We've won the desert soil survey work, and hiring tracked carriers with a crew on each job is eating the margin. I'd like us to build our own machine: a solar rover that drives itself across a site, drills one metre down, brings up soil and looks for signs of life in it. We'd build one a year. It should bring back at least 15 separate samples a trip, 3 cm³ or more each, and read each with our Raman probe (M22 barrel, 7.5 mm working distance). Both spectrometers ride along: 220 x 300 x 190 mm at 8 kg, and 160 x 310 x 200 mm at 8.5 kg. It also needs 1 kg of cameras and optics at least 1.7 m up, able to look round through 300° and 60° down.

The ground is sand and loose rock: 250 mm rocks to pass over or climb one wheel at a time, 15° sandy slopes, 1 m/s on the flat, and a 2.5 m turning radius at the middle of the vehicle. It should make 500 W in full sun and keep computers and instruments awake through a 12-hour night. Our chargers are 72 V. Expect 45 °C, dust and the odd shower. There must be a stop on the vehicle and one by radio, and it mustn't restart by itself. Parked straight, it goes in our trailer: 3.3 m long, 2.1 m wide, 2.4 m high. Keep it under 250 kg.

Apart from the spectrometers and solar cells, I want it built for under $150,000, and two technicians must be able to repair it in the field. We have our own small machine shop and welding bay, and the usual firms around us for castings, sheet work, plastics, printing, composites, gears, heat treatment, coating and electronics.

The designer's answer:

**1. What the ground asks of the wheels**

I size at the 250 kg limit, so each wheel carries 250 x 9.81 / 4 = 613 N. A 660 mm wheel has a 330 mm lever.

- Sandy 15° slope, with a tenth of the weight as rolling drag: (635 + 237) N x 0.33 / 4 = 72 N m a wheel.
- A 250 mm rock climbed by one wheel's own torque: 613 N x 0.32 m = 196 N m, briefly.
- Bumps: three times the static load on the axles.
- Both wheels of an axle driving opposite ways against the steering stop: 2 x (204 / 0.33) N x 0.815 m = 1.0 kN m. This sizes the pivots.

**2. Steering without steering motors**

Skid steering is simplest. With a 2,000 mm wheelbase, 1,630 mm track and a friction of 0.6, turning on the spot makes every wheel slide and takes about 94 N m a wheel (368 N of grip x 0.775 along the wheel x 0.33 m), more than the slope needs. Four steered wheels would work, but add four actuators, their amplifiers and wiring to a price with little room.

So each axle yaws freely about a kingpin, and the difference between its wheel speeds steers it. Both axles swing ±25°, giving 1,000 / tan 25° = 2,145 mm radius. The price is that steering needs grip at both wheels, and nothing locks the yaw except the parked wheels. On a jack an axle could swing against a technician, so for repairs a 6 mm hardened steel pin drops through the upper pivot cap, the crown block and the knuckle, 36.5 mm from the kingpin's axis. A 200 N push at a wheel puts 200 x 815 / 36.5 = 4.5 kN on it, or 158 MPa in shear. The pin stands on the crown block's floor under the knuckle, 93 mm below the cap's top; a shorter one would drop out of the cap and lock nothing. The two pins, 110 mm long with red flags, travel in the tool kit. They go in with the axles straight, before jacking, and must be out before anyone presses reset.

**3. Keeping the drill upright on rocks**

Each axle also rolls ±15°. If the body followed one axle, a 250 mm rock would tip it 8.8°. A lever on each axle's trunnion pushes one end of a lengthwise beam, which holds the body at the mean angle, 4.4°. Potentiometers read all four pivots.

The pivots run in pairs of 35 mm taper roller bearings. At the stop, the 42CrMo4 trunnion sees 1,007 N m / 4,209 mm³ = 240 MPa; a 25 mm shaft would see about 650 MPa. The notch at the trunnion's shoulder comes on top, so fatigue there has to be worked out before release.

The axles are arched boxes of 3 mm 5052 sheet. At the mast's cable hole, three times static load gives about 30 MPa, and about 70 MPa at the hole's edge, against roughly 90 MPa yield for softened metal beside a weld. The arch leaves 280 mm under the axle ends.

**4. A drive that hides in the axle**

A chain or outboard motor would hang among the rocks. Instead, motor, brake and strain wave reducer slide into the 100 mm axle end as a cartridge.

| | Needed | Given |
|---|---|---|
| Continuous torque | 72 N m | 87 N m |
| Peak torque | 196 N m | 204 N m |
| Holding on 15° | 52 N m | 1 N m brake x 100 = 100 N m |
| Speed | 1 m/s | 32 rpm = 1.1 m/s |

The reducer is size 25; size 32 is about 110 mm across and won't fit. The hub is a cup over the housing's nose, so the tyre's centre plane lies between the two output bearings. Wheels are 24 x 3.0 bicycle tyres on 32-spoke rims: cheap, light and replaceable in the field.

**5. A metre down, with the rod guided at the ground**

A single slide would need about 1.36 m of stroke and leave the rod unguided at the surface. Two stages solve both. The first lowers a foot and guide tube by up to 410 mm; the second feeds the rod 1,010 mm. Less the 5 mm between bit and sole and 3 mm of float, the hole is 1,002 mm deep.

Each stage has a profile rail and a wire rope drum: 4.5 N m / 15 mm = 300 N, rated at 280 N. About 10 kg of drill weighs 98 N, and the bit needs 100 N. A load cell reads that force. Screws of this length would be heavier and exposed to grit.

The auger has 4 N m at 180 rpm. For crust, a cam lifts a sprung hammer 16 times a second. The spring's 246 N at full lift needs 0.84 N m before friction; the motor gives 1.5 N m.

**6. Keeping twenty samples apart**

Ordinary spoil leaves through the guide tube's side. The bit's own slow, deep flute keeps the last cuttings: 135 mm² x 6/8 x 44 mm = 4.5 cm³. The foot lifts 45 mm, a cup turns beneath it, and a brush sweeps the bit into a chute. Twenty cups hang in a carousel under the floor, shut by felt when parked. The Raman probe focuses about 6 mm below the cup's rim.

**7. Sun, night and sight**

Fourteen panels carry 42 strings of 14 W, 588 W in all. Silicon at 18% when hot would give about 480 W from the same 2.67 m², so I take triple-junction cells. Computers, instruments and radio draw about 144 W, or 1.7 kWh a night; two 72 V packs hold 3.0 kWh.

The mast stands on the front axle, clear of the array, so the cameras turn with the steering. They also take that axle's full roll. Pan gives 3 N m and tilt 2 N m; 1 kg held 60 mm off the axis needs 0.6 N m.

**8. Making one a year**

At this volume, metal moulds and castings never pay back.

- Axles, floor, drill well and mast: laser-cut sheet with bent or rolled strips, TIG welded. Bearing seats that welding could distort are bored afterwards.
- Frame, deck and drill columns: stock aluminium tube, sawn and drilled in jigs. The frame's two side bands are bent soft and aged afterwards.
- Pivots, housings and drill head: milled or turned. Hard-worked shafts are quenched and tempered steel.
- Body cover: 4 mm white ABS, vacuum-formed over one tool for both halves. A laminate would be stiffer but takes more hand work.
- Chute and drive covers: printed PA12, since their shapes are awkward to cut.
- Bought: reducers, motors, bearings, rails, cells, packs, electronic units, auger rod, rims, spokes and tyres.

**9. Cables that survive steering**

Wheel leads leave through floor glands, hang in a loop and enter the axle through grommets. Mast cables climb inside one leg. Drill-head leads run in a cable chain of 38 mm radius. Deck and array leads end in two plugs on the well.

The deck button, radio stop and watchdog sit in series in the contactor coil circuit. A relay holds it open until someone presses reset, and the wheel brakes close without power.

**10. Assembly and service**

1. Weld the frame, floor and well; fit the averaging beam.
2. Build the axles with pivots, drives and wheels; slide their trunnions into the frame and shim the bearings.
3. Fit electronics and instruments.
4. Lower in the finished drill; fit carousel and tray from below.
5. Fit the deck and its struts, then the cover halves from the sides, then panels and wings.
6. Bolt on the mast and plug in its cables. The computer is at arm's length from a rear hatch; the drill controller and the reflectance spectrometer are about 1.1 m from one, so for their plugs the wings and then the cover halves must come off again, a weak spot of this layout that front hatches must cure.

A drive comes out after its wheel and four screws, once its leads are unplugged at the amplifier. The battery fuses and the rear units' plugs are behind the rear panels; the front amplifiers are out of reach from there.

**11. Check against the brief**

The model below still lacks the longer feed, wider cups, probe drive and front hatches; all four hold up its release.

- One metre: missed on loose rock. The hole is 1,002 mm deep by calculation, but only with the feed on its lower stop and the foot flat on the ground; to be tested. Loose rock can take more than the 2 mm to spare, so feed and rod must be longer, by an amount to be measured on such ground; the drill then stands taller.
- Samples: 20 places for 15, met; 3 cm³ and separation to be tested. Reading each by Raman: missed. A poorly filled cup is out of focus: 3 cm³ lies 1.5 cm³ / 2.0 cm² = 7.5 mm lower than a full load. Even in a wider cup soil lies in a heap, so a small drive must raise and lower the probe to focus it. The cups must be wide enough to let its 22 mm barrel in, which may cost some of the five spare places. The cups' width and depth, the probe's stroke and a motor channel for it have to be worked out together; the drill controller's seven axes are all taken.
- Spectrometers: both fitted.
- Optics: met, cameras about 1.93 m up, 340° round, 70° down, where 1.7 m, 300° and 60° are asked. The drill and antenna stand in the rear view.
- Rocks: 280 mm clearance, met on hard ground, with 30 mm left for the tyres to flatten; in soft sand to be tested. Climbing depends on grip, to be tested.
- Slope: torque is sufficient; traction to be tested.
- Speed and turning: 1.1 m/s and 2,145 mm against 1 m/s and 2,500 mm, met by calculation.
- Driving itself: not shown. Cameras, gyro and satellite receiver are fitted, but the navigation software has to be written and tried on a site.
- Sun: 588 W nominal, to be tested; mast and drill shade some strings, hence bypass diodes.
- Night and 72 V: the packs and charge socket are 72 V, met. For the night, 1.7 kWh and the converter's loss need packs at least two thirds full at dusk, 2.0 of 3.0 kWh; whether a day's driving and drilling leaves that, with a reserve for ageing, has to be worked out.
- Mass: 208 kg design figure, within 250 kg; to be weighed.
- Trailer: met, about 2.93 x 1.85 x 2.10 m with the head and its cables at their worst, in a trailer of 3.3 x 2.1 x 2.4 m.
- Stops and manual reset: provided for in the circuit, to be tested.
- Heat, dust and showers: to be tested. The pivots and drives are sealed, but the body breathes through slots in its rear panels. Bare slots 4 mm high would let sand and dust in, so a 5 mm foam filter mat is glued behind them; it comes off with its panel for cleaning. The cover is white, since a dark one takes up about 90% of the sunlight that falls on it and a white one about 30%. Whether enough air still passes is to be tested.
- Price: not costed; a priced parts list has to come before release. Passive steering, bicycle wheels, stock sections and a single forming tool serve it.
- Field repair: drives, wheels and panels unscrew, but the front units' plugs need the wings and covers off until the cover has hatches at the front too; time to be tested.

design.py (build123d, millimetres) builds the pieces and their assembly, and ends with product, the parts list, where each made piece names the folder of its shop programs. Its other words: bodies: what moves as one, the first standing still; joins: how the copies of a body hold; joints: a tree, each at 0 in the pose drawn; stops: copies that meet at the end of a range; loops: pins that close a linkage; couples: gears, screws, belts and cables; followers: pushed along until they touch; rolls: how it runs on the floor; springs: their two ends; cables: drawn only; order: each copy with the way it comes from, and how far; show: about six seconds of the product at work; along: threaded on before the wire is fixed; slings: cloth or cord fast to two bodies; digs: goes into the ground; yearly: how many are made in a year; spec: the ratings, loads, sizes and flows of such a product; drives: what moves each axis; tools: tool points with their payload. Part 1 of 7:

FILE: design.py
"""Zoe, a solar field rover: two passively steered axles, a camera mast and a one-metre drill."""

import math
from collections import defaultdict

from build123d import *
from build123d.topology import SkipClean


# ---- Stock
SHEET_1, SHEET_15, SHEET_2, SHEET_23, SHEET_3, PLATE_5, PLATE_6, PLATE_8, PLATE_10, PLATE_13 = 1.21, 1.52, 1.9, 2.28, 3.04, 4.76, 6.35, 7.94, 9.53, 12.7
INCH = 25.4
THIN_WALL, THICK_WALL = 2, 3
PITCH = {2: 0.4, 3: 0.5, 4: 0.7, 5: 0.8, 6: 1, 8: 1.25, 12: 1, 22: 1, 25: 1.5}  # ISO metric threads; fine from 12
CLEAR = {3: 3.4, 4: 4.5, 5: 5.5, 6: 6.6, 8: 9}
COUNTERBORE = {3: (6, 3.2), 4: (8, 5), 5: (10, 3)}
RIVET_NUTS = {4: (6, 10, 4.5), 5: (7, 12, 5.5)}  # hole, length, length of thread
LEAD_IN = 0.5
SLIP, TIGHT = 0.04, 0.03  # off a spigot's diameter; onto a pressed shaft's
K5, N7, G6 = 0.01, 0.02, 0.02  # ISO 286: onto a bearing's journal; off its seat in the housing; off a shaft on which a ring slides
PIN_SEAT, PIN_SLIP = 6 - TIGHT, 6.03  # ISO 8734 dowel 6 m6
PEG_D, PEG_L = 3, 16  # ISO 8734 dowels that locate the gear housings
PEG_SEAT, PEG_SLIP = PEG_D - 0.02, PEG_D + 0.03
SHIM = 1  # DIN 988; a stack is chosen at assembly to preload each pair of bearings
GROMMET_D, GROMMET_BORE, GROMMET_OD, GROMMET_LIP, GROMMET_BARB = 30, 24, 37, 2.2, 0.8
GLAND_D, GLAND_BORE, GLAND_H = 25, 17, 24

# ---- Running gear
WHEELBASE, TRACK, WHEEL_D = 2000, 1630, 660
ROLL_Z = 436
ROLL_RANGE, YAW_RANGE = 15, 25
AXLE_END, AXLE_W, CROWN_H, END_BLOCK_L = 765, 100, 118, 25
AXLE_IN = AXLE_W - 2 * SHEET_3
AXLE_DROP = ROLL_Z - WHEEL_D / 2
CROWN_FLAT, FOOT_FLAT = 92, 95
TOP_ARCH = (CROWN_H / 2, [CROWN_FLAT, (970, 10), FOOT_FLAT, (1400, 10)], 160, AXLE_W / 2 - AXLE_DROP)  # start, flats and (radius, angle), last radius, end
BOTTOM_ARCH = (-CROWN_H / 2, [CROWN_FLAT, (1700, 17.5)], 150, -AXLE_W / 2 - AXLE_DROP)
WINDOW_AT, WINDOW_L, WINDOW_H, WINDOW_SLOPE = (440, -44), 100, 42, 14
CROWN_BLOCK_L, CROWN_IN = 180, CROWN_H / 2 - SHEET_3
CROWN_SCREWS = [(x, z) for x in (-78, 78) for z in (-30, 30)]
CROWN_TOP_SCREWS, MAST_WAY_ANGLE = (66, 34), 8.8  # the mast's cables enter so far round the crown's first bend
CROWN_PLATE_L, CROWN_MOUTH_D, CROWN_WINDOW = 236, 100, [(52, 7, 5), (82, 7, 14), (82, 41, 10), (32, 41, 4)]  # a doubler round the cap, with fishmouth ends
DRAIN_D, DRAIN_IN, DRAIN_Y = 12, 15, 30  # two at each low end of an axle, beside the motor
THROAT_W, THROAT_H, THROAT_R, THROAT_FLOOR = 134, 66, 10, 38  # its sides stop the knuckle's swing
FOOT_BLOCK_L, FOOT_BLOCK_H = 90, 40
AXLE_WAY_AT = (135, -25)
FOOT_FACE_SCREWS = [(-12, -27), (12, -27)]
FOOT_SCREWS = [(-22, 40), (22, 40), (38, -26)]  # where a driver passes the leaning leg
FOOT_OUTLINE = [(-35, -37, 3), (45, -37, 6), (45, 47, 6), (-35, 47, 6)]

# ---- Pivots; y runs from the kingpin toward the body
TAPER_BORE, TAPER_OD, TAPER_T, TAPER_CUP = 35, 62, 18, 14  # ISO 355, 32007
TAPER_JOURNAL, TAPER_SEAT = TAPER_BORE + K5, TAPER_OD - N7
KNUCKLE_R, KNUCKLE_H, KNUCKLE_L, KNUCKLE_SCREW = 32, 62, 70, 22
KNUCKLE_FLARE, KNUCKLE_EAR_H, KNUCKLE_SEAT = 18, 44, TAPER_JOURNAL - 0.08  # the knuckle is warmed to take the kingpin
KINGPIN_END = KNUCKLE_H / 2 + TAPER_T
CAP_D, CAP_PCD, CAP_TOP = 84, 73, 60
LOCK_HOLE = 6.2  # through upper cap, crown block and knuckle; a pin of 6 locks the yaw for repairs
POT_D, POT_FLANGE, POT_BODY_D, POT_L, POT_SHAFT_D, POT_SHAFT_L = 22, 1.6, 19, 18, 6, 13  # servo mount, size 09
POT_SEAT, POT_SEAT_DEPTH, POT_CLEAT_PCD, POT_WAY = POT_D + 0.04, 1.5, 28, 18  # two screws clamp its flange; slackened, they let it turn to zero
COUPLING_D, COUPLING_HUB, COUPLING_DISC, COUPLING_TENON = 16, 6, 6, (4, 2)  # Oldham: it takes 1 mm of offset, and parts when its cap or stand is lifted
DOWEL_L, POT_REACH = 24, POT_SHAFT_L + COUPLING_DISC + COUPLING_HUB + 1  # from the pot's face to the shaft that turns it
STUB_DEPTH, YAW_POT_Z = DOWEL_L - COUPLING_HUB - 1, POT_SEAT_DEPTH - CAP_TOP - 3
HOUSING_FRONT, HOUSING_BACK, HOUSING_NOSE = 90, 260, 40
HORN_IN, HORN_OUT, HORN_END = 35, 52, 275  # two horns stop the upright
TRUNNION_SHOULDER, TRUNNION_END, TRUNNION_TIP, TRUNNION_FLANGE, TRUNNION_PCD, TRUNNION_PILOT = 92, 258, 282, 10, 24, 12
UPRIGHT_BOSS_D, UPRIGHT_BOSS_H, UPRIGHT_W, UPRIGHT_TIP_R = 48, 5, 52, 15
UPRIGHT_ROOT_R, UPRIGHT_FLANK = HORN_IN - 0.3, ROLL_RANGE - 0.3  # at the end of the range a flank lies on a horn
UPRIGHT_SLOTS, UPRIGHT_SLOT_PITCH, UPRIGHT_SLOT_W = 9, 24, 14
POT_STAND_T, POT_STAND_W, POT_STAND_FEET = 10, 44, 15
POT_STAND_Y = TRUNNION_TIP + POT_REACH + POT_SEAT_DEPTH - POT_STAND_T
STUB_FLOOR = YAW_POT_Z + POT_REACH
KINGPIN = [(0, STUB_FLOOR + STUB_DEPTH), (PIN_SEAT / 2, STUB_FLOOR + STUB_DEPTH), (PIN_SEAT / 2, STUB_FLOOR), (POT_WAY / 2, STUB_FLOOR), (POT_WAY / 2, -KINGPIN_END, 0.5), (TAPER_JOURNAL / 2, -KINGPIN_END, 1),
           (TAPER_JOURNAL / 2, KINGPIN_END, 1), (0, KINGPIN_END)]
CAP_RIM = [(27, 54), (27, KINGPIN_END + SHIM), ((TAPER_SEAT - SLIP) / 2, KINGPIN_END + SHIM, 0.5), ((TAPER_SEAT - SLIP) / 2, CROWN_IN), (CAP_D / 2, CROWN_IN),
           (CAP_D / 2, CAP_TOP, 0.5), (30, CAP_TOP), (30, CAP_TOP + 3, 1.5)]
PIVOT_CAP = [(0, 54), *CAP_RIM, (16, CAP_TOP + 3), (16, CAP_TOP + 1.5), (0, CAP_TOP + 1.5)]
SENSOR_CAP = [(POT_WAY / 2, 54), *CAP_RIM, (POT_SEAT / 2, CAP_TOP + 3), (POT_SEAT / 2, -YAW_POT_Z), (POT_WAY / 2, -YAW_POT_Z)]
# The front cone is pressed on at the bench; the rear one slides, so that shims can set the preload
TRUNNION_RELIEF = [(TAPER_JOURNAL / 2, TRUNNION_SHOULDER + TAPER_T), (TAPER_BORE / 2 - 0.5, TRUNNION_SHOULDER + TAPER_T + 3), (TAPER_BORE / 2 - 0.5, TRUNNION_END - SHIM - TAPER_T - 3),
                   ((TAPER_BORE - G6) / 2, TRUNNION_END - SHIM - TAPER_T)]
TRUNNION = [(0, KNUCKLE_L - 4), (11 - SLIP / 2, KNUCKLE_L - 4, 0.5), (11 - SLIP / 2, KNUCKLE_L), (38.5, KNUCKLE_L), (38.5, KNUCKLE_L + TRUNNION_FLANGE, 0.5), (23.5, KNUCKLE_L + TRUNNION_FLANGE),
            (23.5, TRUNNION_SHOULDER), (TAPER_JOURNAL / 2, TRUNNION_SHOULDER), *TRUNNION_RELIEF, ((TAPER_BORE - G6) / 2, TRUNNION_END, 0.5), ((TRUNNION_PILOT - SLIP) / 2, TRUNNION_END),
            ((TRUNNION_PILOT - SLIP) / 2, TRUNNION_TIP, 0.5), (0, TRUNNION_TIP)]

# ---- Wheel drive; z runs outward from the axle's end
DRIVE_BORE, DRIVE_SCREW, DRIVE_FLANGE_T, DRIVE_FLANGE_D, NOSE_D, NOSE_END = 92, 40, 8, 130, 70, 70
WAVE_OD, WAVE_W, WAVE_PCD, WAVE_PD, WAVE_SEAT, WAVE_OUT = 85, 10, 75, 63.5, -19.8, 2  # strain wave cup set, size 25
WAVE_BOSS_D, WAVE_BOSS_T, WAVE_BORE, WAVE_BOSS_PCD, WAVE_SHAFT, WAVE_HUB, WAVE_RATIO = 40, 5.3, 20, 30, 11, -35, 100
OUT_BORE, OUT_OD, OUT_W, OUT_INNER_Z, OUT_OUTER_Z = 40, 62, 12, 6, 50  # angular contact bearings 71908
SEAL_BORE, SEAL_W = 48, 7
BALL_BORE, BALL_OD, BALL_W = 12, 28, 8  # ball bearing 6001
OUT_JOURNAL, OUT_SEAT, BALL_JOURNAL, BALL_SEAT = OUT_BORE + K5, OUT_OD - N7, BALL_BORE + K5, BALL_OD - N7
STATOR_OD, STATOR_ID, STATOR_Z, STATOR_L, ROTOR_BORE = 70, 51, -71, 18, 40
PLATE_BACK, CAN_D, CAN_END, CAN_PCD, CAN_WAY_R, CAN_WAY_D, CAN_SCREW_GRIP = -46, 90, -92, 78, 32.5, 8.5, 25
FLOAT_SEAT, FLOAT_GAP = BALL_OD + 0.02, 1.5  # the rear bearing slides in the can, against a wave spring
CAN_FLOOR = CAN_END + 2 + FLOAT_GAP + BALL_W
# A circlip in a boss of the plate holds the front bearing against the wave generator's thrust, which reverses when the wheel brakes
BORE_CLIP_T, BORE_CLIP_GROOVE, BORE_CLIP_EDGE, BORE_CLIP_RING = 1.2, (29.4, 1.3), 2.1, (2.9, 4.8, 5.4)  # DIN 472, 28; the ring's width, lugs and gap
BORE_CLIP_Z = PLATE_BACK - BORE_CLIP_GROOVE[1]
PLATE_BOSS_D, PLATE_BOSS_END = 38, BORE_CLIP_Z - BORE_CLIP_EDGE
BRAKE_D, BRAKE_L, BRAKE_PCD, BRAKE_BORE = 56, 29, 48, 8
WAVE_KEY, BRAKE_KEY = (WAVE_SHAFT, 4, 10, -27.5, 2.5), (BRAKE_BORE, 2, 8, CAN_END - 5.5, 1.2)  # DIN 6885 A: shaft, width, length, place, depth
ROTOR_END_D = BRAKE_BORE - SLIP / 2
READER_R, READER_SCREW = 17, 7
# A cover on a gasket shuts brake, encoder and the can's holes in, and seals on the leads; the can's and the plate's registers take flange sealant
COVER_R, COVER_LOBE_R, COVER_WALL, COVER_FLANGE_T, COVER_END, COVER_START = 29.5, 7, 2.5, 5, -135, 45
GASKET_D, GASKET_T, GASKET_SEAT, GASKET_NOTCH = 84, 2, 1.4, 8
MOTOR_LEAD, SIGNAL_LEAD, LEAD_SEAL = 8, 3, 4  # a seal's hole is so much wider than its lead
DRIVE_LEADS = [(MOTOR_LEAD, -CAN_WAY_R, 0), (SIGNAL_LEAD, 0, 6 - BRAKE_D / 2), (SIGNAL_LEAD, READER_R, 0)]  # motor, brake, encoder
HUB_SEAT, HUB_WALL, HUB_PCD, HUB_SPIGOT = 81, 6, 56, 24
DRIVE_HOUSING = [(WAVE_OD / 2, -32, 0.5), ((DRIVE_BORE - SLIP) / 2, -32, 0.8), ((DRIVE_BORE - SLIP) / 2, 0), (DRIVE_FLANGE_D / 2, 0), (DRIVE_FLANGE_D / 2, DRIVE_FLANGE_T),
                 (NOSE_D / 2, DRIVE_FLANGE_T), (NOSE_D / 2, NOSE_END, 0.5), (OUT_SEAT / 2, NOSE_END, 0.5), (OUT_SEAT / 2, OUT_OUTER_Z), (28, OUT_OUTER_Z), (28, OUT_INNER_Z + OUT_W),
                 (OUT_SEAT / 2, OUT_INNER_Z + OUT_W), (OUT_SEAT / 2, 5, 0.5), (33, 5), (33, WAVE_SEAT), (WAVE_OD / 2, WAVE_SEAT)]
OUTPUT_SHAFT = [(0, -2), ((WAVE_BORE - SLIP) / 2, -2, 0.5), ((WAVE_BORE - SLIP) / 2, OUT_INNER_Z), (OUT_JOURNAL / 2, OUT_INNER_Z, 0.8), (OUT_JOURNAL / 2, OUT_OUTER_Z + OUT_W + SHIM),
                (SEAL_BORE / 2, OUT_OUTER_Z + OUT_W + SHIM, 0.5), (SEAL_BORE / 2, NOSE_END + 1), (34, NOSE_END + 1, 0.5), (34, HUB_SEAT, 0.5), ((HUB_SPIGOT - SLIP) / 2, HUB_SEAT),
                ((HUB_SPIGOT - SLIP) / 2, HUB_SEAT + HUB_WALL, 0.5), (0, HUB_SEAT + HUB_WALL)]
CLAMP_RING = [(WAVE_BORE / 2, WAVE_OUT), (24, WAVE_OUT, 0.5), (24, OUT_INNER_Z), (WAVE_BORE / 2, OUT_INNER_Z, 0.5)]
CLIP_BOSS = [(BALL_SEAT / 2, PLATE_BACK), (BORE_CLIP_GROOVE[0] / 2, PLATE_BACK), (BORE_CLIP_GROOVE[0] / 2, BORE_CLIP_Z), (BALL_SEAT / 2, BORE_CLIP_Z), (BALL_SEAT / 2, PLATE_BOSS_END, 0.5),
             (PLATE_BOSS_D / 2, PLATE_BOSS_END, 0.5), (PLATE_BOSS_D / 2, PLATE_BACK)]
MOTOR_PLATE = [*CLIP_BOSS, (WAVE_OD / 2 - SLIP, PLATE_BACK, 0.5), (WAVE_OD / 2 - SLIP, WAVE_SEAT - WAVE_W, 0.5), (33, WAVE_SEAT - WAVE_W), (33, -31.5),
               (13.2, -31.5), (13.2, PLATE_BACK + BALL_W), (BALL_SEAT / 2, PLATE_BACK + BALL_W)]
MOTOR_CAN = [(11, CAN_END), (CAN_D / 2, CAN_END, 0.8), (CAN_D / 2, PLATE_BACK + 2, 0.3), (WAVE_OD / 2, PLATE_BACK + 2, 0.3), (WAVE_OD / 2, PLATE_BACK), (STATOR_OD / 2 + 0.025, PLATE_BACK, 0.5),
             (STATOR_OD / 2 + 0.025, STATOR_Z), (33.5, STATOR_Z), (33.5, CAN_FLOOR), (FLOAT_SEAT / 2, CAN_FLOOR, 0.5), (FLOAT_SEAT / 2, CAN_END + 2), (11, CAN_END + 2)]
ROTOR_SHAFT = [(0, -132), (ROTOR_END_D / 2, -132, 0.5), (ROTOR_END_D / 2, CAN_END + 1), (BALL_JOURNAL / 2, CAN_END + 1, 0.5), (BALL_JOURNAL / 2, CAN_FLOOR), (8, CAN_FLOOR), (8, STATOR_Z),
               ((ROTOR_BORE - SLIP) / 2, STATOR_Z, 0.5), ((ROTOR_BORE - SLIP) / 2, STATOR_Z + STATOR_L), (22, STATOR_Z + STATOR_L), (22, -51), (8, -51), (8, PLATE_BACK),
               (BALL_JOURNAL / 2, PLATE_BACK), (BALL_JOURNAL / 2, WAVE_HUB), (WAVE_SHAFT / 2, WAVE_HUB), (WAVE_SHAFT / 2, WAVE_SEAT, 0.5), (0, WAVE_SEAT)]

# ---- Wheel: 24 x 3.0 tyre on an ETRTO 507 rim, laced three-cross
WHEEL_MID = TRACK / 2 - AXLE_END
HUB_D, HUB_FLANGE_D, HUB_FLANGE_T, HUB_FLANGE_Z, SPOKE_PCD, SPOKE_HOLE = 80, 110, 3, 28.5, 98, 2.6
SPOKES, SPOKE_D, SPOKE_L, SPOKE_ELBOW, SPOKE_HEAD, SPOKE_CROSS = 32, 2, 232, 4.5, 6.25, 3
BEAD_R, RIM_R, RIM_W, RIM_IN, RIM_BED, NIPPLE_SEAT, NIPPLE_STAGGER = 253.5, 260, 46, 40, 242, 245.5, 5
CASING_R, CASING_AT, CASING_WALL, KNOB_ARC, KNOB_W, KNOB_H, KNOB_ROWS = 37, 288, 4, 3.5, 13, 4.9, 40
KNOBS = [(0.25, 0), (0.75, 17), (0.75, -17), (0.25, 36), (0.25, -36), (0.25, 66), (0.25, -66), (0.75, 58), (0.75, -58)]  # share of a row, lean
HUB_IN, HUB_OUT = WHEEL_MID - HUB_FLANGE_Z, WHEEL_MID + HUB_FLANGE_Z
HUB = [(36, 18, 0.5), (HUB_D / 2, 18), (HUB_D / 2, HUB_IN - HUB_FLANGE_T / 2), (HUB_FLANGE_D / 2, HUB_IN - HUB_FLANGE_T / 2), (HUB_FLANGE_D / 2, HUB_IN + HUB_FLANGE_T / 2),
       (HUB_D / 2, HUB_IN + HUB_FLANGE_T / 2), (HUB_D / 2, HUB_OUT - HUB_FLANGE_T / 2), (HUB_FLANGE_D / 2, HUB_OUT - HUB_FLANGE_T / 2), (HUB_FLANGE_D / 2, HUB_OUT + HUB_FLANGE_T / 2),
       (HUB_D / 2, HUB_OUT + HUB_FLANGE_T / 2), (HUB_D / 2, HUB_SEAT + HUB_WALL, 1), (HUB_SPIGOT / 2, HUB_SEAT + HUB_WALL), (HUB_SPIGOT / 2, HUB_SEAT, 0.5), (36, HUB_SEAT)]

# ---- Frame and shell
BODY_HALF_W, BODY_NOSE, BODY_SWEEP, BODY_CORNER_R = 565, 915, 0.5, 150  # the sweep is the slope of the pointed ends
BAND_H, BAND_W, BAND_START = 3 * INCH, INCH, 60
BAND_TOP, FLOOR_TOP = ROLL_Z + BAND_H / 2, ROLL_Z - BAND_H / 2
SWEEP_ANGLE = math.degrees(math.atan(BODY_SWEEP))
CROSS_W, CROSS_END = 2 * INCH, 510
FLOOR_INSET, FLOOR_WAYS, MAST_FLOOR_WAY = 8, (150, 720), (-100, -720)
SHELL_INSET, SHELL_NOSE_R, SHELL_DRAFT, SHELL_WALL, SHELL_GAP = 1, 300, 3, 4, 0.5  # the upright walls have draft
SHOULDER_Z, SHOULDER_R, HUMP_Z, HUMP_HALF_W, HUMP_NOSE, HUMP_SLOPE, HUMP_R = 818, 55, 886, 430, 800, 55, 70
SHELL_WELL, SHELL_WELL_R, SHELL_WELL_Y, SEAM_W, SEAM_T = (370, 460), 15, -205, 24, 2
# A sheet well walls the drill off from the electronics and drains through the floor; its top braces the deck's posts
LINER_HALF_W, LINER_LEDGE, LINER_TOP_HALF_W, LINER_TOP_BACK, LINER_WAY = 126, 4, 200, 40, (-205, 620)
FOAM_W, FOAM_T, FOAM_GAP, BULKHEADS = 10, 5, 3.4, [(-60, -30), (60, -30)]  # deck, array
LINER_TOP = HUMP_Z - SHELL_WALL - FOAM_GAP - SHEET_2
TAB_X, TAB_Y, TAB_W, TAB_H, TAB_SCREW = 200, 430, 30, 32, 20
PANEL_AT, PANEL_Z = 300, 630
PANEL_OUTLINE = [(-150, -125, 12), (110, -125, 12), (110, 115, 25), (-10, 115, 25)]
PANEL_SCREWS = [(-122, -110), (95, -110), (92, 98), (2, 98)]
PANEL_DEVICE, PANEL_DEVICE_D, PANEL_VENTS = (-50, -70), 22, [(50, -60), (50, 0), (50, 60)]
FILTER = (56, 152, 5)  # one mat behind all of a panel's vents
HATCH, INSERT_D = [(-112, -98, 12), (86, -98, 12), (86, 86, 20), (0, 86, 20)], 5  # behind each rear panel

# ---- Deck and wings
DECK_Z, DECK_HALF_W, DECK_FRONT, DECK_BACK, WHITE_BACK = 950, 176, -942, 1310, -50
SPINE_H, SPINE_X, TIE_Y = 2 * INCH, DECK_HALF_W - INCH / 2, (-560, 620)
SPINE_UNDER = DECK_Z - SPINE_H
END_HOLES, END_HOLE_D, END_HOLE_PITCH, END_SCREW, PLUG_L, PLUG_RECESS = 7, 32, 42, 14, 6, 4.5
WELL_HALF_W, WELL_FRONT, WELL_BACK, WELL_R = 125, -425, -70, 110
WHITE_SCREWS = [(x, y) for x in (-SPINE_X, SPINE_X) for y in (-850, -110)]
WING_ROOT, WING_Y, WING_W, MODULE_PITCH = 188, 120, 732, 675
WING_RAILS = [(k - 1.5) * MODULE_PITCH for k in range(4)]
RUNNER, RUNNER_WALL, RUNNER_X = 22.225, THICK_WALL, (100, 630)
MODULE_W, MODULE_L, MODULE_LIP, MODULE_LIP_L, MODULE_NOTCH = 365, 674, 10, 640, 4
CENTRE_MODULE_Y, CENTRE_SCREW_Y = (288, 963), 329
STRIP_W, STRIP_SCREWS, RAIL_END_HOLES = 22, (150, 582), (24, 716)
WING_RAIL_L, RUNNER_END = WING_W + 4, WING_RAILS[-1] + INCH / 2
CELL_W, CELL_L, CELL_GAP, CELL_CROP, CELL_T, CELLS, STRING_PITCH = 39.5, 68, 2, 6, 0.5, (8, 3), 217
HINGE_X, HINGE_Z, HINGE_GAP = 182, 961, 1
LUG_H, LUG_HOLE = 32, 21
STAY_D, STAY_FOOT_Y, STAY_TOP_X = 9.525, 140, 606
STRUT_Y, STRUT_FOOT_X, STRUT_FOOT_Z, STRUT_BASE_H = 92, 22, 69, 14  # from the pivot
STRUT_BLOCK_SCREWS = [(side * x, y) for side in (-1, 1) for x, y in ((41, 100), (51, 110))]
EYE_D, EYE_W, EYE_BALL_D, EYE_BALL_W, EYE_L, EYE_FREE = 20, 6.75, 12.7, 9, 36, 22  # ISO 12240-4 rod end, M6
STOP_AT, STOP_W, STOP_BASE_H, STOP_LID_H, STOP_SCREW = (-98, -790), 68, 38, 28, 22
PUCK_AT, PUCK_D, PUCK_H, PUCK_PCD, RESET_AT = (-3, -750), 91, 42, 62, (113, -772)

# ---- Averaging linkage
BEAM_X, BEAM_Z, BEAM_W, BEAM_HOLE_D, BEAM_HOLE_PITCH, BEAM_HUB_D, BEAM_HUB_H = 215, 709, 2.5 * INCH, 32, 80, 35.8, 30
LINK_BOSS_D, LINK_BOSS_H = 15.875, INCH + 4
LINK_Y = WHEELBASE / 2 - TRUNNION_END - UPRIGHT_BOSS_H - PLATE_13 - EYE_BALL_W / 2
LINK_Z = BEAM_Z - INCH / 2 + LINK_BOSS_H + EYE_BALL_W / 2
BEAM_POST_D, BEAM_PIN_D, BEAM_PIN_L, BEAM_COLLAR = 1.5 * INCH, 13, 28, 3
BEAM_POST_H = BEAM_Z - BEAM_HUB_H / 2 - BEAM_COLLAR - FLOOR_TOP
BEAM_PIN = [(0, -BEAM_PIN_L), (BEAM_PIN_D / 2 + TIGHT / 2, -BEAM_PIN_L, 0.8), (BEAM_PIN_D / 2 + TIGHT / 2, 0), (8.5, 0), (8.5, BEAM_COLLAR), (BALL_JOURNAL / 2, BEAM_COLLAR), (BALL_JOURNAL / 2, BEAM_COLLAR + BEAM_HUB_H, 0.5), (0, BEAM_COLLAR + BEAM_HUB_H)]
BEAM_HUB = [(BALL_SEAT / 2, 0, 0.5), (BEAM_HUB_D / 2, 0, 0.5), (BEAM_HUB_D / 2, BEAM_HUB_H, 0.5), (BALL_SEAT / 2, BEAM_HUB_H, 0.5), (BALL_SEAT / 2, BEAM_HUB_H - BALL_W), (12, BEAM_HUB_H - BALL_W), (12, BALL_W), (BALL_SEAT / 2, BALL_W)]

# ---- Mast and head
LEG_W, LEG_D, LEG_R, MAST_LEAN, MAST_TOP = 48, 64, 3000, 15, 1802
LEG_WAY_UP, TOP_WAY_UP = 45, 1190  # heights along the mast
LEG_PLUG, LEG_PLUG_SIDE, LEG_PLUG_FRONT = (41.275, 57.15, 32), (18, 12), (11, 9)  # a plug on each foot locates the leg's sheets; its screws: off the middle, over the sole
HUB_BOX, HUB_BOX_UP = (84, 66, 14), 1275
NAV_Z, NAV_X, NAV_W, NAV_L, NAV_BAR_L, NAV_BAR_H, NAV_SCREW = 1520, 92, 40, 52, 226, 36, 13
SHADE_W, SHADE_FRONT, SHADE_TAIL, SHADE_ANGLE, SHADE_R, SHADE_SCREWS = 68, 116, 92, 36, 12, (-20, -42)
PAN_Y, PAN_Z, PAN_POSE, PAN_D, PAN_BOSS_H, PAN_H, PAN_FLOOR, PAN_COVER_T, PAN_PCD = -1370, 1822, -15, 132, 20, 18, PLATE_6, 9, 114
PAN_TEETH, PINION_TEETH, PAN_MOTOR_ANGLE, PAN_GEAR_Z, PAN_GEAR_PCD = 80, 20, 234, 10, 17
PAN_BORE, PAN_OD, PAN_W = 25, 41, 8  # four-point bearing
PAN_SEAT, PAN_TABLE_D, PAN_TABLE = PAN_H + 1, 84, 37
CAP_PLATE_W, CAP_PLATE_TOP, CAP_PLATE_BOTTOM, CAP_SCREW_Y, CAP_SCREW_Z = 58, -2, -48, 15, (-10, -38)
TILT_Z, CHEEK_X, CHEEK_TOP_R, CHEEK_R, CHEEK_EYE_Z, CHEEK_EYE_D, CHEEK_FOOT_W, CHEEK_SCREW = 104, 25, 17, 30, 68, 39, 52, 19
ARM_X, ARM_T, ARM_R, ARM_H, ARM_W, ARM_SCREW = 32.5, 8, 10, 22, 32, 10
BAR_L, BAR_W, CAMERA_X, CAMERA_Y, CAMERA_W, CAMERA_L, OPTIC_X, OPTIC_D, OPTIC_DROP = 260, 40, (108, -66), 8, 30, 44, -112, 48, 52
OPTICS_SCREW = 11
PAN_COVER = [(18.5, PAN_H), (PAN_D / 2, PAN_H, 0.5), (PAN_D / 2, PAN_H + PAN_COVER_T, 1), ((PAN_OD - N7) / 2, PAN_H + PAN_COVER_T, 0.5), ((PAN_OD - N7) / 2, PAN_SEAT), (18.5, PAN_SEAT)]
PAN_SPINDLE = [(0, 14), (5 - SLIP / 2, 14, 0.5), (5 - SLIP / 2, PAN_SEAT), ((PAN_BORE + K5) / 2, PAN_SEAT, 0.5), ((PAN_BORE + K5) / 2, PAN_SEAT + PAN_W), (14.5, PAN_SEAT + PAN_W), (14.5, PAN_SEAT + PAN_W + 2),
               (PAN_TABLE_D / 2, PAN_SEAT + PAN_W + 2, 0.5), (PAN_TABLE_D / 2, PAN_TABLE, 0.5), (0, PAN_TABLE)]
PAN_GEAR = [(5, PAN_GEAR_Z), (PAN_TEETH / 2 + 1, PAN_GEAR_Z), (PAN_TEETH / 2 + 1, PAN_GEAR_Z + 6), (14.5, PAN_GEAR_Z + 6), (14.5, PAN_SEAT), (5, PAN_SEAT, 0.5)]
PINION_SCREW_Z, PINION_ROOM = 10.8, (18, 6)
PAN_RANGE, PAN_STOP_D, PAN_STOP_L, PAN_STOP_DEPTH = 170, 4, 8, 5  # a pin under the gear meets one in the floor
PAN_STOP_SEAT, PAN_STOP_R = PAN_STOP_D - 0.02, PAN_STOP_D / 2 / math.cos(math.radians(PAN_RANGE / 2))
PINION = [(3, 0, 0.3), (PINION_TEETH / 2 + 1, 0), (PINION_TEETH / 2 + 1, 7), (8, 7), (8, 14, 0.5), (3, 14)]
TILT_PIN = [(0, -5), (14, -5, 0.5), (14, 0), (5, 0), (5, 2), (3 - SLIP / 2, 2), (3 - SLIP / 2, 16, 0.5), (0, 16)]

# ---- Small gear motors: one flange for all
MOTOR_PCD, MOTOR_BOSS_D, MOTOR_SHAFT_D, MOTOR_FLAT, MOTOR_COLLAR = 19, 10, 6, 2.5, (9, 2)
KEY_W, KEY_L, KEY_TOP, KEYWAY_TOP = 2, 12, 3.8, 4  # DIN 6885 on the drill's motors; heights from the axis
PAN_MOTOR, TILT_MOTOR, HEAD_MOTOR, STAGE_MOTOR = (26, 105, 22), (30, 42, 16), (26, 105, 24), (32, 125, 22)  # across, long, shaft
MODULE, BACKLASH = 1, 0.08

# ---- Drill; the head's heights run from the underside of its flange
AUGER_Y, FEED_Y, FIXED_Y, HEAD_Z = -365, -270, -185, 1540
FOOT_Z, DEPLOY_LIFT, DEPLOY_TRAVEL = 352, 45, 410  # lifted, the foot clears the cups; lowered, it reaches into a hollow under the wheels' plane
FEED_LIFT, FEED_TRAVEL = 60, 1010  # lifted, the bit has passed the brush
COLUMN, COLUMN_TOP_H, COLUMN_PLUG_L, COLUMN_PLUG_R = 31.75, 36, 20, 6
FEED_SPAN, FIXED_SPAN = (428, 1622), (560, 1533)
RAIL_W, RAIL_H, RAIL_MARGIN, RAIL_PITCH, CARRIAGE_W, CARRIAGE_L, CARRIAGE_TOP, CARRIAGE_HOLES = 15, 10, 6, 40, 32, 42, 16, (25, 20)  # miniature profile rail 15
SLIDE_FACE = COLUMN / 2 + CARRIAGE_TOP
RAIL_STOP, RAIL_STOP_SCREW = (31, 13, 9), 11
DRUM_BELOW, DRUM_D, ROPE_D, ROPE_X, IDLER_Z, IDLER_SLEEVE_L = 25, 30, 1.5, (32, 52), 16, 21  # the rope drives
# Both ropes share one left-hand groove: the stroke, two dead turns for each and a gap. The lower rope's stud stands over its last turn.
DRUM_START, DRUM_PITCH, DRUM_TURNS, DEAD_TURNS, GROOVE_TIP, GROOVE_ANGLE, ROPE_END_R = 7.5, 2, 17, 2, 1.2, 30, 10  # from the motor's face
DRUM_END = DRUM_START + (DRUM_TURNS + 2) * DRUM_PITCH
DRUM_POSE, BRIDGE_Z, BRIDGE_LIP, BRIDGE_BLOCK, BRIDGE_SCREW = 90, 56, 1.5, 21, 5.5
KEEPER_D = DRUM_D + 1.6 * ROPE_D  # the bridge cradles the drum too closely for a turn to leave its groove
GUIDE, GUIDE_Y, GUIDE_Z, GUIDE_SLOT, GUIDE_SCREW = (40, 26, 46), 12, 964, (16, 9), (5, 14)  # steadies the deployment's long strand
ANTENNA_PLATE_D, ANTENNA_STUD = 62, 12
STAGE_PLATE_W, STAGE_PLATE_FOOT, STAGE_PLATE_TOP, STAGE_SCREWS, FOOT_T, FOOT_EDGE_SCREW = 38, 39, 106, (40, 95), 8, 13
SADDLE_Z, SADDLE_W, SADDLE_H, SADDLE_CHEEK, SADDLE_SCREW_Z = (1205, 1016), 44, 84, 20, 17
ANCHOR_T, ANCHOR_H, ANCHOR_BACK, ANCHOR_SCREW_Z, STUD_L, STUD_Z, MOUNT_W, MOUNT_T = 39, 40, -6, 15, 90, 11, 40, 8.5
# Each rope's stud pulls on a stop sleeve. Under 80 N, a spring round the sleeve draws the stud in by up to the take-up
TENSIONER_D, TENSIONER_WIRE, TENSIONER_L, TENSIONER_FREE, TENSIONER_POCKET, TAKE_UP = 12, 1.5, 25, 45, (13, 20), 14
# All of the feed's force passes from the anchor to the head's mount through a single-point load cell
LOAD_CELL, LOAD_CELL_Z, LOAD_CELL_EYE, LOAD_CELL_SCREWS = (80, 12, 20), -40, (20, 14), ((-14, 4), (36, 54))  # screws: in the mount, in the anchor
HEAD_CARRIAGES, LEDGE_Y, LEDGE_T, LEDGE_SCREWS = (-65, -15), 38, 10, [(x, 46) for x in (-14, 0, 14)]
POST_X, POST_TOP, POST_ARM_H, POST_ARM_Z, BLOCK_W, BLOCK_T, BLOCK_H, BLOCK_SCREW = 85, 1241, 125, (1178.5, 700), INCH, 41.275, 70, 20
POST_FRONT = FIXED_Y + COLUMN / 2 + BLOCK_T
COLUMN_PLATE, COLUMN_PLATE_DROP, COLUMN_PLATE_SCREW = (34, 72), 26, 16  # it widens a block's seat on its arm
COLUMN_PLATE_HOLES = [((BLOCK_W + COLUMN_PLATE[0]) / 2, COLUMN_PLATE_DROP + side * COLUMN_PLATE_SCREW) for side in (1, -1)]  # across, down
CROSS_Y = (-CROSS_END, POST_FRONT + CROSS_W / 2, 0, CROSS_END)  # the second member carries the drill's post
HEAD_R, LOBE_R, GEAR_TEETH, GEAR_ROOM_R, TIE_R, TIE_L = 35, 31, 50, 27.5, 31, 120
GEAR_CENTRES = GEAR_TEETH * MODULE
CASE_BOTTOM, CASE_STEP, CASE_NECK_R, AUGER_GEAR_Z, CAM_GEAR_Z = -58, -25, 33, -19, 55
CAM_CASE_Z, CAM_LID_Z, SPRING_CASE_Z, HEAD_TOP = 35, 74, 99, 180
WAIST_SCREW, LID_FLUTES, LID_FLUTE_D, LID_FLUTE_DEPTH, SPRING_CAP_D, SPRING_CAP_PCD = (28, 27), (-60, -20, 20, 60), 12, 1.5, 40, 28
HAMMER_PIN_Z, HAMMER_PIN_L, HAMMER_LIFT, BUFFER_T, BUFFER_D = 86, 40, 8, 4, 39  # an idle blow ends on the buffer
CAM_CLEAR, CAM_RAMP, CAM_POSE, CAM_D, CAM_BORE = 1.5, 160, -70, 26, 20  # two greased helical ramps of 16.5 degrees
CAM_LOW, CAM_TOP = HAMMER_PIN_Z - 3 - CAM_CLEAR, HAMMER_PIN_Z - 3 + HAMMER_LIFT
SPRING_L, SPRING_FREE, SPRING_D, SPRING_WIRE, SPRING_COILS = 50, 58, 21, 3, 9  # 1 J a blow
SPRING_Z = HEAD_TOP - SPRING_L
GUARD_D, GUARD_L, GUARD_RIM_D, GUARD_RIM_L, GUARD_PCD = 53, 40, 58, 15, 39
GUARD_HOLES = [(8, 11, 14, GUARD_D), (12, 7, 32.5, GUARD_RIM_D)]  # count, size, drop, on which diameter
AUGER_D, AUGER_L, AUGER_TOP, AUGER_LEAD, AUGER_STUD = 16, 1064, -60, 48, 10
# The bit's deep flute slopes 9 to 16 degrees, and keeps the last 4.5 cm3 of cuttings on its way up
BIT_L, BIT_HEAD, BIT_FLATS, BIT_CORE, BIT_LEAD, BIT_FLUTE, BIT_SLOT = 56, 12, 10, 9.2, 8, 6, 3
BIT_NECK, BIT_NECK_L, FLUTE_START = 9, BIT_FLUTE + 1, BIT_HEAD + 0.5
TIP_D, TIP_H, TIP_POINT, TIP_PROUD, TIP_BRAZE = AUGER_D + 0.2, 8, 3.5, 1.5, 0.05
BIT = [(0, TIP_PROUD), (AUGER_D / 2, TIP_PROUD + TIP_POINT), (AUGER_D / 2, BIT_HEAD), (BIT_NECK / 2, BIT_HEAD), (BIT_NECK / 2, BIT_HEAD + BIT_NECK_L), (AUGER_D / 2, BIT_HEAD + BIT_NECK_L),
       (AUGER_D / 2, BIT_L), (0, BIT_L)]
# The chuck takes an SDS-plus shank: two keys drive in its open grooves, two balls retain it in the closed ones
SHANK_D, SHANK_L, SHANK_ROOT, KEY_GROOVE, BALL_GROOVE_L = 10, 60, 3.5, (3.2, 38), 14
CHUCK_D, CHUCK_END, CHUCK_COLLAR, CHUCK_KEY, CHUCK_KEY_Z, CHUCK_BALL_D, CHUCK_BALL_Z = 19, -97, -68, (16, 3, 5.8), -85, 6, -78
CIRCLIP_Z, CIRCLIP_T, CIRCLIP_GROOVE = -95.3, 1.2, (18, 1.3)  # DIN 471, 19
AUGER_PLAY, STRIKER_GAP, STRIKER_L = 3, 2, 140  # the striker lies loose on the auger; the hammer reaches it only while the bit is pressed up
STRIKER_TIP = AUGER_TOP - AUGER_PLAY
AUGER_END, AUGER_TIP = STRIKER_TIP - AUGER_L, STRIKER_TIP - AUGER_L - BIT_L
FOOT_POST = FEED_SPAN[0] - DRUM_BELOW - STAGE_PLATE_FOOT - FOOT_Z
# Spoil leaves by a port in the tube's side. The sample rides on in the bit; over the tube's end the brush sweeps it into the chute, which ends above a cup. Heights from the sole
TUBE_D, TUBE_BORE, TUBE_TOP, CHUTE_D, CHUTE_WALL, CHUTE_RIM, CHUTE_TOP, CHUTE_SCREW_Y = 20, 16.5, 53, 35, 2.5, 56, 70, 24
SPOUT_X, SPOUT_D, BRUSH_D, BRUSH_BORE, BRUSH_H, CAP_BORE, PORT_W, PORT_H = 25, 16, 30, 23, 8, 17, 14, 32
CHAIN_X, CHAIN_W, CHAIN_T, CHAIN_WALL, CHAIN_PITCH, CHAIN_R, CHAIN_END, CHAIN_SCREW = -55, 38, 19, 1.5, 20, 38, (58, 3), 24
CHAIN_HEAD_Y, CHAIN_FIXED_Z, CHAIN_FRONT, CHAIN_LOW, LEAD_HOLE, LEAD_PITCH = -322, 1252, -400, 953, 8, 10  # 47 links: at full depth the loop hangs 10 over the feed's motor
CHAIN_FIXED_Y = CHAIN_HEAD_Y + 2 * CHAIN_R
LEAD_BUSH = [(2.6, -10), (LEAD_HOLE / 2 + TIGHT, -10, 0.5), (LEAD_HOLE / 2 + TIGHT, 0), (4.75, 0), (4.75, 1.5, 0.5), (2.6, 1.5)]
CUP_R, CAROUSEL_Z, CUPS, CUP_PITCH, CUP_D, CUP_WAIST, CAROUSEL_PCD = 190, 385, 20, 9, 24, 19, 31  # turned into the well, a cup lifts out of its hole
CAROUSEL_X, CAROUSEL_R = SPOUT_X + CUP_R, CUP_R + CUP_D / 2 + 3
# Parked, all cups are shut and held down by a felt lid under the floor; a tray guards them from below
CUP_LID_W, CUP_LID_T, CUP_LID_ARC = 30, 6.35, 182
TRAY_R, TRAY_OPEN, TRAY_Z, TRAY_H, TRAY_TABS, TRAY_RELIEF = CAROUSEL_R + 8, LINER_HALF_W - CAROUSEL_X, 353.5, 39, (-70, 180), 2
PROBE_ANGLE, PROBE_Z, PROBE_L = 99, 391, 110  # it looks down into the cups, between the lid and the chute
PROBE_AT = (CAROUSEL_X + CUP_R * math.cos(math.radians(PROBE_ANGLE)), AUGER_Y + CUP_R * math.sin(math.radians(PROBE_ANGLE)))
# Inside the head: gears, spindle, cam and hammer
GEAR_L, GEAR_SCREW_Z = 17, 13
GEAR_KEY, GEAR_KEYWAY_TOP = (BALL_BORE, 3, 14, GEAR_L / 2, 1.8), 7.4  # DIN 6885 A: shaft, width, length, place, depth
GEAR_CLIP_Z, GEAR_CLIP_T, GEAR_CLIP_GROOVE, SPINDLE_TOP = AUGER_GEAR_Z + GEAR_L, 1, (11.5, 1.1), 1.5  # DIN 471, 12: it takes the pull on a stuck auger
PIN_SLOT = (HAMMER_PIN_L + 8, 6.1)
THIN_OD, THIN_W = 21, 5  # ball bearing 6801, under each motor's gear
THIN_SEAT = THIN_OD - N7
HEAD_GEAR = [(8.5, 0), (8.5, 3), (GEAR_TEETH / 2 + 1, 3), (GEAR_TEETH / 2 + 1, 9), (11, 9), (11, GEAR_L, 0.5)]
SPINDLE_GEAR = [(BALL_BORE / 2, 0, 0.3), *HEAD_GEAR, (BALL_BORE / 2, GEAR_L)]
MOTOR_GEAR = [(MOTOR_SHAFT_D / 2, -THIN_W), (BALL_JOURNAL / 2, -THIN_W, 0.5), (BALL_JOURNAL / 2, 0), *HEAD_GEAR, (MOTOR_SHAFT_D / 2, GEAR_L, 0.3)]
SPINDLE_RELIEF = [(BALL_JOURNAL / 2, CASE_BOTTOM + BALL_W), (BALL_BORE / 2 - 0.2, CASE_BOTTOM + BALL_W + 2), (BALL_BORE / 2 - 0.2, AUGER_GEAR_Z - BALL_W - 2), (BALL_JOURNAL / 2, AUGER_GEAR_Z - BALL_W)]
GEAR_SEAT = BALL_BORE - G6

SPINDLE = [(SHANK_D / 2, CHUCK_END, 0.5), (CHUCK_D / 2, CHUCK_END, 0.5), (CHUCK_D / 2, CIRCLIP_Z), (CIRCLIP_GROOVE[0] / 2, CIRCLIP_Z), (CIRCLIP_GROOVE[0] / 2, CIRCLIP_Z + CIRCLIP_GROOVE[1]),
           (CHUCK_D / 2, CIRCLIP_Z + CIRCLIP_GROOVE[1]), (CHUCK_D / 2, CHUCK_COLLAR), (12, CHUCK_COLLAR), (12, AUGER_TOP - 2, 0.5), (8, AUGER_TOP - 2), (8, CASE_BOTTOM), (BALL_JOURNAL / 2, CASE_BOTTOM),
           *SPINDLE_RELIEF, (BALL_JOURNAL / 2, AUGER_GEAR_Z), (GEAR_SEAT / 2, AUGER_GEAR_Z + 0.5), (GEAR_SEAT / 2, GEAR_CLIP_Z), (GEAR_CLIP_GROOVE[0] / 2, GEAR_CLIP_Z),
           (GEAR_CLIP_GROOVE[0] / 2, GEAR_CLIP_Z + GEAR_CLIP_GROOVE[1]), (GEAR_SEAT / 2, GEAR_CLIP_Z + GEAR_CLIP_GROOVE[1]), (GEAR_SEAT / 2, SPINDLE_TOP, 0.5), (3.25, SPINDLE_TOP), (3.25, AUGER_TOP),
           (SHANK_D / 2, AUGER_TOP)]
CHUCK_SLEEVE = [(CHUCK_D / 2 + SLIP, CIRCLIP_Z + CIRCLIP_T), (13, CIRCLIP_Z + CIRCLIP_T, 1), (13, CHUCK_COLLAR - 0.2, 1), (CHUCK_D / 2 + SLIP, CHUCK_COLLAR - 0.2, 0.5)]
GUARD = [(GUARD_D / 2 - 3, CASE_BOTTOM - GUARD_L), (GUARD_RIM_D / 2, CASE_BOTTOM - GUARD_L, 0.5), (GUARD_RIM_D / 2, CASE_BOTTOM - GUARD_L + GUARD_RIM_L), (GUARD_D / 2, CASE_BOTTOM - GUARD_L + GUARD_RIM_L),
         (GUARD_D / 2, CASE_BOTTOM), (14, CASE_BOTTOM), (14, CASE_BOTTOM - 3), (GUARD_D / 2 - 3, CASE_BOTTOM - 3)]
HEAD_SPACER = [(24, PLATE_6), (HEAD_R, PLATE_6, 0.5), (HEAD_R, CAM_CASE_Z, 0.5), (27 - SLIP / 2, CAM_CASE_Z), (27 - SLIP / 2, CAM_CASE_Z + 2, 0.5), (24, CAM_CASE_Z + 2)]
CAM = [(3.25, CAM_GEAR_Z - BALL_W), (BALL_JOURNAL / 2, CAM_GEAR_Z - BALL_W, 0.5), (BALL_JOURNAL / 2, CAM_GEAR_Z + GEAR_L), (CAM_D / 2, CAM_GEAR_Z + GEAR_L), (CAM_D / 2, CAM_TOP), (CAM_BORE / 2, CAM_TOP), (CAM_BORE / 2, CAM_LID_Z), (3.25, CAM_LID_Z)]
HAMMER_NOSE, HAMMER_REST = STRIKER_TIP + STRIKER_L + STRIKER_GAP, SPRING_CASE_Z + BUFFER_T
HAMMER = [(0, HAMMER_NOSE), (6, HAMMER_NOSE, 0.5), (6, HAMMER_REST, 0.5), (BUFFER_D / 2 - 0.5, HAMMER_REST, 0.5), (BUFFER_D / 2 - 0.5, HAMMER_REST + 5, 0.5), (10.97, HAMMER_REST + 5, 0.5), (10.97, SPRING_Z, 0.5),
          (7, SPRING_Z, 0.5), (7, SPRING_Z + 10, 1), (0, SPRING_Z + 10)]
SPRING_CASE = [(BUFFER_D / 2 + 0.5, SPRING_CASE_Z, 0.5), (HEAD_R, SPRING_CASE_Z), (HEAD_R, SPRING_CASE_Z + 5, 0.5), (26, SPRING_CASE_Z + 5), (26, 138, 2), (19.5, 138), (19.5, 150, 0.5), (17.5, 150), (17.5, HEAD_TOP),
               (11, HEAD_TOP), (11, HAMMER_REST + HAMMER_LIFT + 7, 0.5), (BUFFER_D / 2 + 0.5, HAMMER_REST + HAMMER_LIFT + 7)]
DRUM = [(MOTOR_SHAFT_D / 2, DRUM_START, 0.3), (DRUM_D / 2, DRUM_START), (DRUM_D / 2, DRUM_END), (7, DRUM_END), (7, BRIDGE_Z - BALL_W), (BALL_JOURNAL / 2, BRIDGE_Z - BALL_W), (BALL_JOURNAL / 2, BRIDGE_Z, 0.5),
        (MOTOR_SHAFT_D / 2, BRIDGE_Z)]
TUBE_COLLAR_D, TUBE_COLLAR_H = 22, 1.5  # it lies between foot and chute
AUGER_TUBE = [(TUBE_BORE / 2, 0, 0.5), ((TUBE_D + TIGHT) / 2, 0, 0.5), ((TUBE_D + TIGHT) / 2, FOOT_T), (TUBE_COLLAR_D / 2, FOOT_T), (TUBE_COLLAR_D / 2, FOOT_T + TUBE_COLLAR_H),
              (TUBE_D / 2, FOOT_T + TUBE_COLLAR_H), (TUBE_D / 2, TUBE_TOP, 0.5), (TUBE_BORE / 2, TUBE_TOP, 0.8)]
CAROUSEL_HUB = [(3, -9), (10 - SLIP / 2, -9, 0.5), (10 - SLIP / 2, SHEET_3), (20, SHEET_3), (20, SHEET_3 + 4), (3, SHEET_3 + 4, 0.3)]
CUP = [(0, -26), (CUP_WAIST / 2, -26, 0.5), (CUP_WAIST / 2, -1.5), (CUP_D / 2 - 0.15, -1.5, 0.5), (CUP_D / 2 - 0.15, SHEET_3), (13.5, SHEET_3), (13.5, SHEET_3 + 1.5, 0.5), (11.5, SHEET_3 + 1.5), (8, 0), (8, -24), (0, -24)]

# ---- Equipment on the floor: size, places, screws, sockets
UNITS = {
    "Battery pack": ((220, 400, 130), [(-410, 255), (410, 255)], 4, 2),
    "Computer": ((220, 180, 95), [(-160, 140), (-160, 370)], 4, 8),
    "Motion controller": ((160, 120, 60), [(70, 125)], 2, 14),
    "Servo amplifier": ((130, 80, 38), [(x, y) for y in (-605, 605) for x in (-175, 175)], 2, 5),
    "Power tracker": ((150, 90, 70), [(-350, 595), (350, 595)], 2, 6),
    "Converter": ((150, 90, 50), [(-350, -595)], 2, 3),
    "Radio": ((150, 90, 40), [(350, -595)], 2, 4),
    "Gyro": ((90, 90, 60), [(0, -600)], 2, 2),
    "Drill controller": ((140, 220, 70), [(-220, -305)], 2, 12),
    "Raman spectrometer": ((220, 300, 190), [(-410, -305)], 4, 3),
    "Reflectance spectrometer": ((160, 310, 200), [(428, -305)], 4, 3),
    "Terminal rail": ((200, 40, 35), [(60, 455), (60, 250), (-350, -51), (400, -51), (0, 600)], 2, 8),
    "Contactor": ((70, 70, 60), [(235, 420)], 2, 3),
    "Fuse holder": ((70, 40, 30), [(235, 270), (235, 330)], 2, 2),
}
BOARD_PLUGS = [(x, 27) for x in (-28, 28)] + [(x, -27) for x in (-36, -16, 8, 34)]  # supply, coil; watchdog, radio, button, reset
UNIT_FOOT, SOCKET_PITCH, SOCKET_H = 12, 22, 8
BOARD_AT, BOARD_SIZE, BOARD_T, BOARD_HOLES, STANDOFF_H = (70, 360), (110, 76), 1.6, [(x, y) for x in (-50, 50) for y in (-33, 33)], 12

BOTTOM, TOP = (Align.CENTER, Align.CENTER, Align.MIN), (Align.CENTER, Align.CENTER, Align.MAX)
X, Y, Z = Vector(1, 0, 0), Vector(0, 1, 0), Vector(0, 0, 1)


# ---------------------------------------------------------------- Features
def sin(angle):
    return math.sin(math.radians(angle))


def cos(angle):
    return math.cos(math.radians(angle))


def tan(angle):
    return math.tan(math.radians(angle))


def at(point, normal=Z, across=None):
    """A place whose z is the normal of a face."""
    return Plane(point, x_dir=across, z_dir=normal).location


def ring(pcd, count, z, normal=Z, start=0):
    """The places of a bolt circle."""
    return [at((pcd / 2 * cos(start + 360 * k / count), pcd / 2 * sin(start + 360 * k / count), z), normal) for k in range(count)]


def corners(x, y):
    return [(-x, -y), (x, -y), (x, y), (-x, y)]


def outline(points, plane=Plane.XY):
    """A closed outline; a third number rounds that corner."""
    with BuildSketch(plane) as sketch:
        Polygon(*[p[:2] for p in points], align=None)
        for p in points:
            if len(p) > 2:
                fillet(sketch.vertices().sort_by_distance(p[:2])[0], p[2])
    return sketch.sketch


def chamfered(profile):
    """The corners (radius, z) of a turned profile; a third number chamfers that corner."""
    points = []
    for k, p in enumerate(profile):
        for q in (profile[k - 1], profile[(k + 1) % len(profile)]) if len(p) > 2 else (p,):
            share = p[2] / math.dist(p[:2], q[:2]) if len(p) > 2 else 0
            points.append((p[0] + (q[0] - p[0]) * share, p[1] + (q[1] - p[1]) * share))
    return points


def section(profile):
    return outline(chamfered(profile), Plane.XZ)


def sleeve(bore, outside, z0, z1):
    return section([(bore / 2, z0), (outside / 2, z0), (outside / 2, z1), (bore / 2, z1)])


def tube(w, h, wall, plane=Plane.XY):
    with BuildSketch(plane) as sketch:
        Rectangle(w, h)
        Rectangle(w - 2 * wall, h - 2 * wall, mode=Mode.SUBTRACT)
    return sketch.sketch


def lobed(r, lobe_r, lobe_x, z):
    """Two circles with the tangents between them."""
    lean = math.degrees(math.asin((r - lobe_r) / lobe_x))
    with BuildSketch(Plane.XY.offset(z)) as sketch:
        Circle(r)
        with Locations((lobe_x, 0)):
            Circle(lobe_r)
        Polygon((r * sin(lean), -r * cos(lean)), (lobe_x + lobe_r * sin(lean), -lobe_r * cos(lean)), (lobe_x + lobe_r * sin(lean), lobe_r * cos(lean)), (r * sin(lean), r * cos(lean)), align=None)
    return sketch.sketch


def drill(d, depth, places):
    with Locations(*places):
        Cylinder(d / 2, depth, align=TOP, mode=Mode.SUBTRACT)


def tap(m, depth, places):
    """A blind thread, with its core hole three pitches deeper."""
    drill(m, depth, places)
    drill(round(m - PITCH[m], 1), depth + 3 * PITCH[m], places)


def counterbore(m, depth, places):
    drill(CLEAR[m], depth, places)
    drill(*COUNTERBORE[m], places)


def seat(d, depth, places):
    """A fitted bore with its lead-in."""
    drill(d, depth, places)
    with Locations(*places):
        Cone(d / 2, d / 2 + LEAD_IN, LEAD_IN, align=TOP, mode=Mode.SUBTRACT)


def rivet_holes(m, wall, places):
    """Countersunk for flush rivet nuts."""
    seat(RIVET_NUTS[m][0], wall, places)


def key_outline(shaft, width, length, z, depth):
    with BuildSketch(Plane.YZ.offset(shaft / 2 - depth)) as sketch:
        with Locations((0, z)):
            SlotOverall(length, width, rotation=90)
    return sketch.sketch


def sunk(places, depth):
    return [p * Pos(0, 0, -depth) for p in places]


def motor_screws(face):
    """The heads of a gear motor's screws, on the far side of a wall; the motor's front lies on face and its shaft points along z."""
    return [face * p for p in ring(MOTOR_PCD, 3, PLATE_6, start=90)]


def motor_flange(face):
    drill(MOTOR_BOSS_D + 0.1, PLATE_6, [face * Pos(0, 0, PLATE_6)])
    counterbore(3, PLATE_6, motor_screws(face))


def keyway(z0, z1, width=KEY_W, top=KEYWAY_TOP):
    with Locations((0, 0, z0)):
        Box(top, width, z1 - z0, align=(Align.MIN, Align.CENTER, Align.MIN), mode=Mode.SUBTRACT)


def helical(profile, pitch, turns, lefthand=True):
    """A profile in the plane XZ, swept along a helix about z."""
    middle = profile.face().center()
    return Solid.sweep(profile.face(), Wire([Edge.make_helix(pitch, pitch * turns, middle.X, (0, 0, middle.Z), lefthand=lefthand)]), is_frenet=True)


def tooth_gaps(teeth, z):
    """The gaps of an involute spur gear of 20 degrees; a tooth stands on +x."""
    pitch_r, base_r = teeth * MODULE / 2, teeth * MODULE / 2 * cos(20)
    involute = lambda r: math.degrees(math.tan(math.acos(base_r / r)) - math.acos(base_r / r))
    half_gap = lambda r: 90 / teeth + math.degrees(BACKLASH / 2 / pitch_r) + involute(max(r, base_r)) - involute(pitch_r)
    flank = lambda side: [(r * cos(half_gap(r)), side * r * sin(half_gap(r))) for r in (pitch_r - 1.25 * MODULE, pitch_r, pitch_r + 1.1 * MODULE)]
    with BuildSketch() as gap:
        with BuildLine():
            ThreePointArc(*flank(1))
            ThreePointArc(*flank(-1))
            Line(flank(1)[0], flank(-1)[0])
            Polyline(flank(1)[2], (pitch_r + 2 * MODULE, 0), flank(-1)[2])
        make_face()
    return [Pos(0, 0, z) * Rot(0, 0, (k + 0.5) * 360 / teeth) * gap.face() for k in range(teeth)]


# ---------------------------------------------------------------- Axles
def arch_legs(arch):
    """Half an axle's top or bottom, from the crown out: flats, and bends as (radius, angle)."""
    z, legs, last_r, end_z = arch
    slope = sum(leg[1] for leg in legs if isinstance(leg, tuple))
    point = arch_points(z, legs)[-1][0]
    run = (point.Y - end_z - last_r * (1 - cos(slope))) / sin(slope)
    return [*legs, run, (last_r, -slope), AXLE_END - END_BLOCK_L - point.X - run * cos(slope) - last_r * sin(slope)]


def arch_points(z, legs):
    """Point and slope at the middle and the end of each leg."""
    points = [(Vector(0, z), 0)]
    for leg in legs:
        for _ in range(2):
            turn = leg[1] / 2 if isinstance(leg, tuple) else 0
            chord = 2 * leg[0] * sin(abs(turn) / 2) if turn else leg / 2
            point, slope = points[-1]
            points.append((point + Vector(cos(slope + turn / 2), -sin(slope + turn / 2)) * chord, slope + turn))
    return points


def arch_band(upper, upper_in, lower, lower_in):
    """The face between two arches, each moved up by so much."""
    with BuildSketch(Plane.XZ) as band:
        with BuildLine():
            ends = []
            for arch, lift in ((upper, upper_in), (lower, lower_in)):
                points = [p + Vector(sin(slope), cos(slope)) * lift for p, slope in arch_points(arch[0], arch_legs(arch))]
                for k, leg in enumerate(arch_legs(arch)):
                    ThreePointArc(*points[2 * k:2 * k + 3]) if isinstance(leg, tuple) else Line(points[2 * k], points[2 * k + 2])
                ends.append((points[0], points[-1]))
            Line(ends[0][0], ends[1][0])
            Line(ends[0][1], ends[1][1])
        make_face()
        mirror(about=Plane.YZ)
    return band.sketch
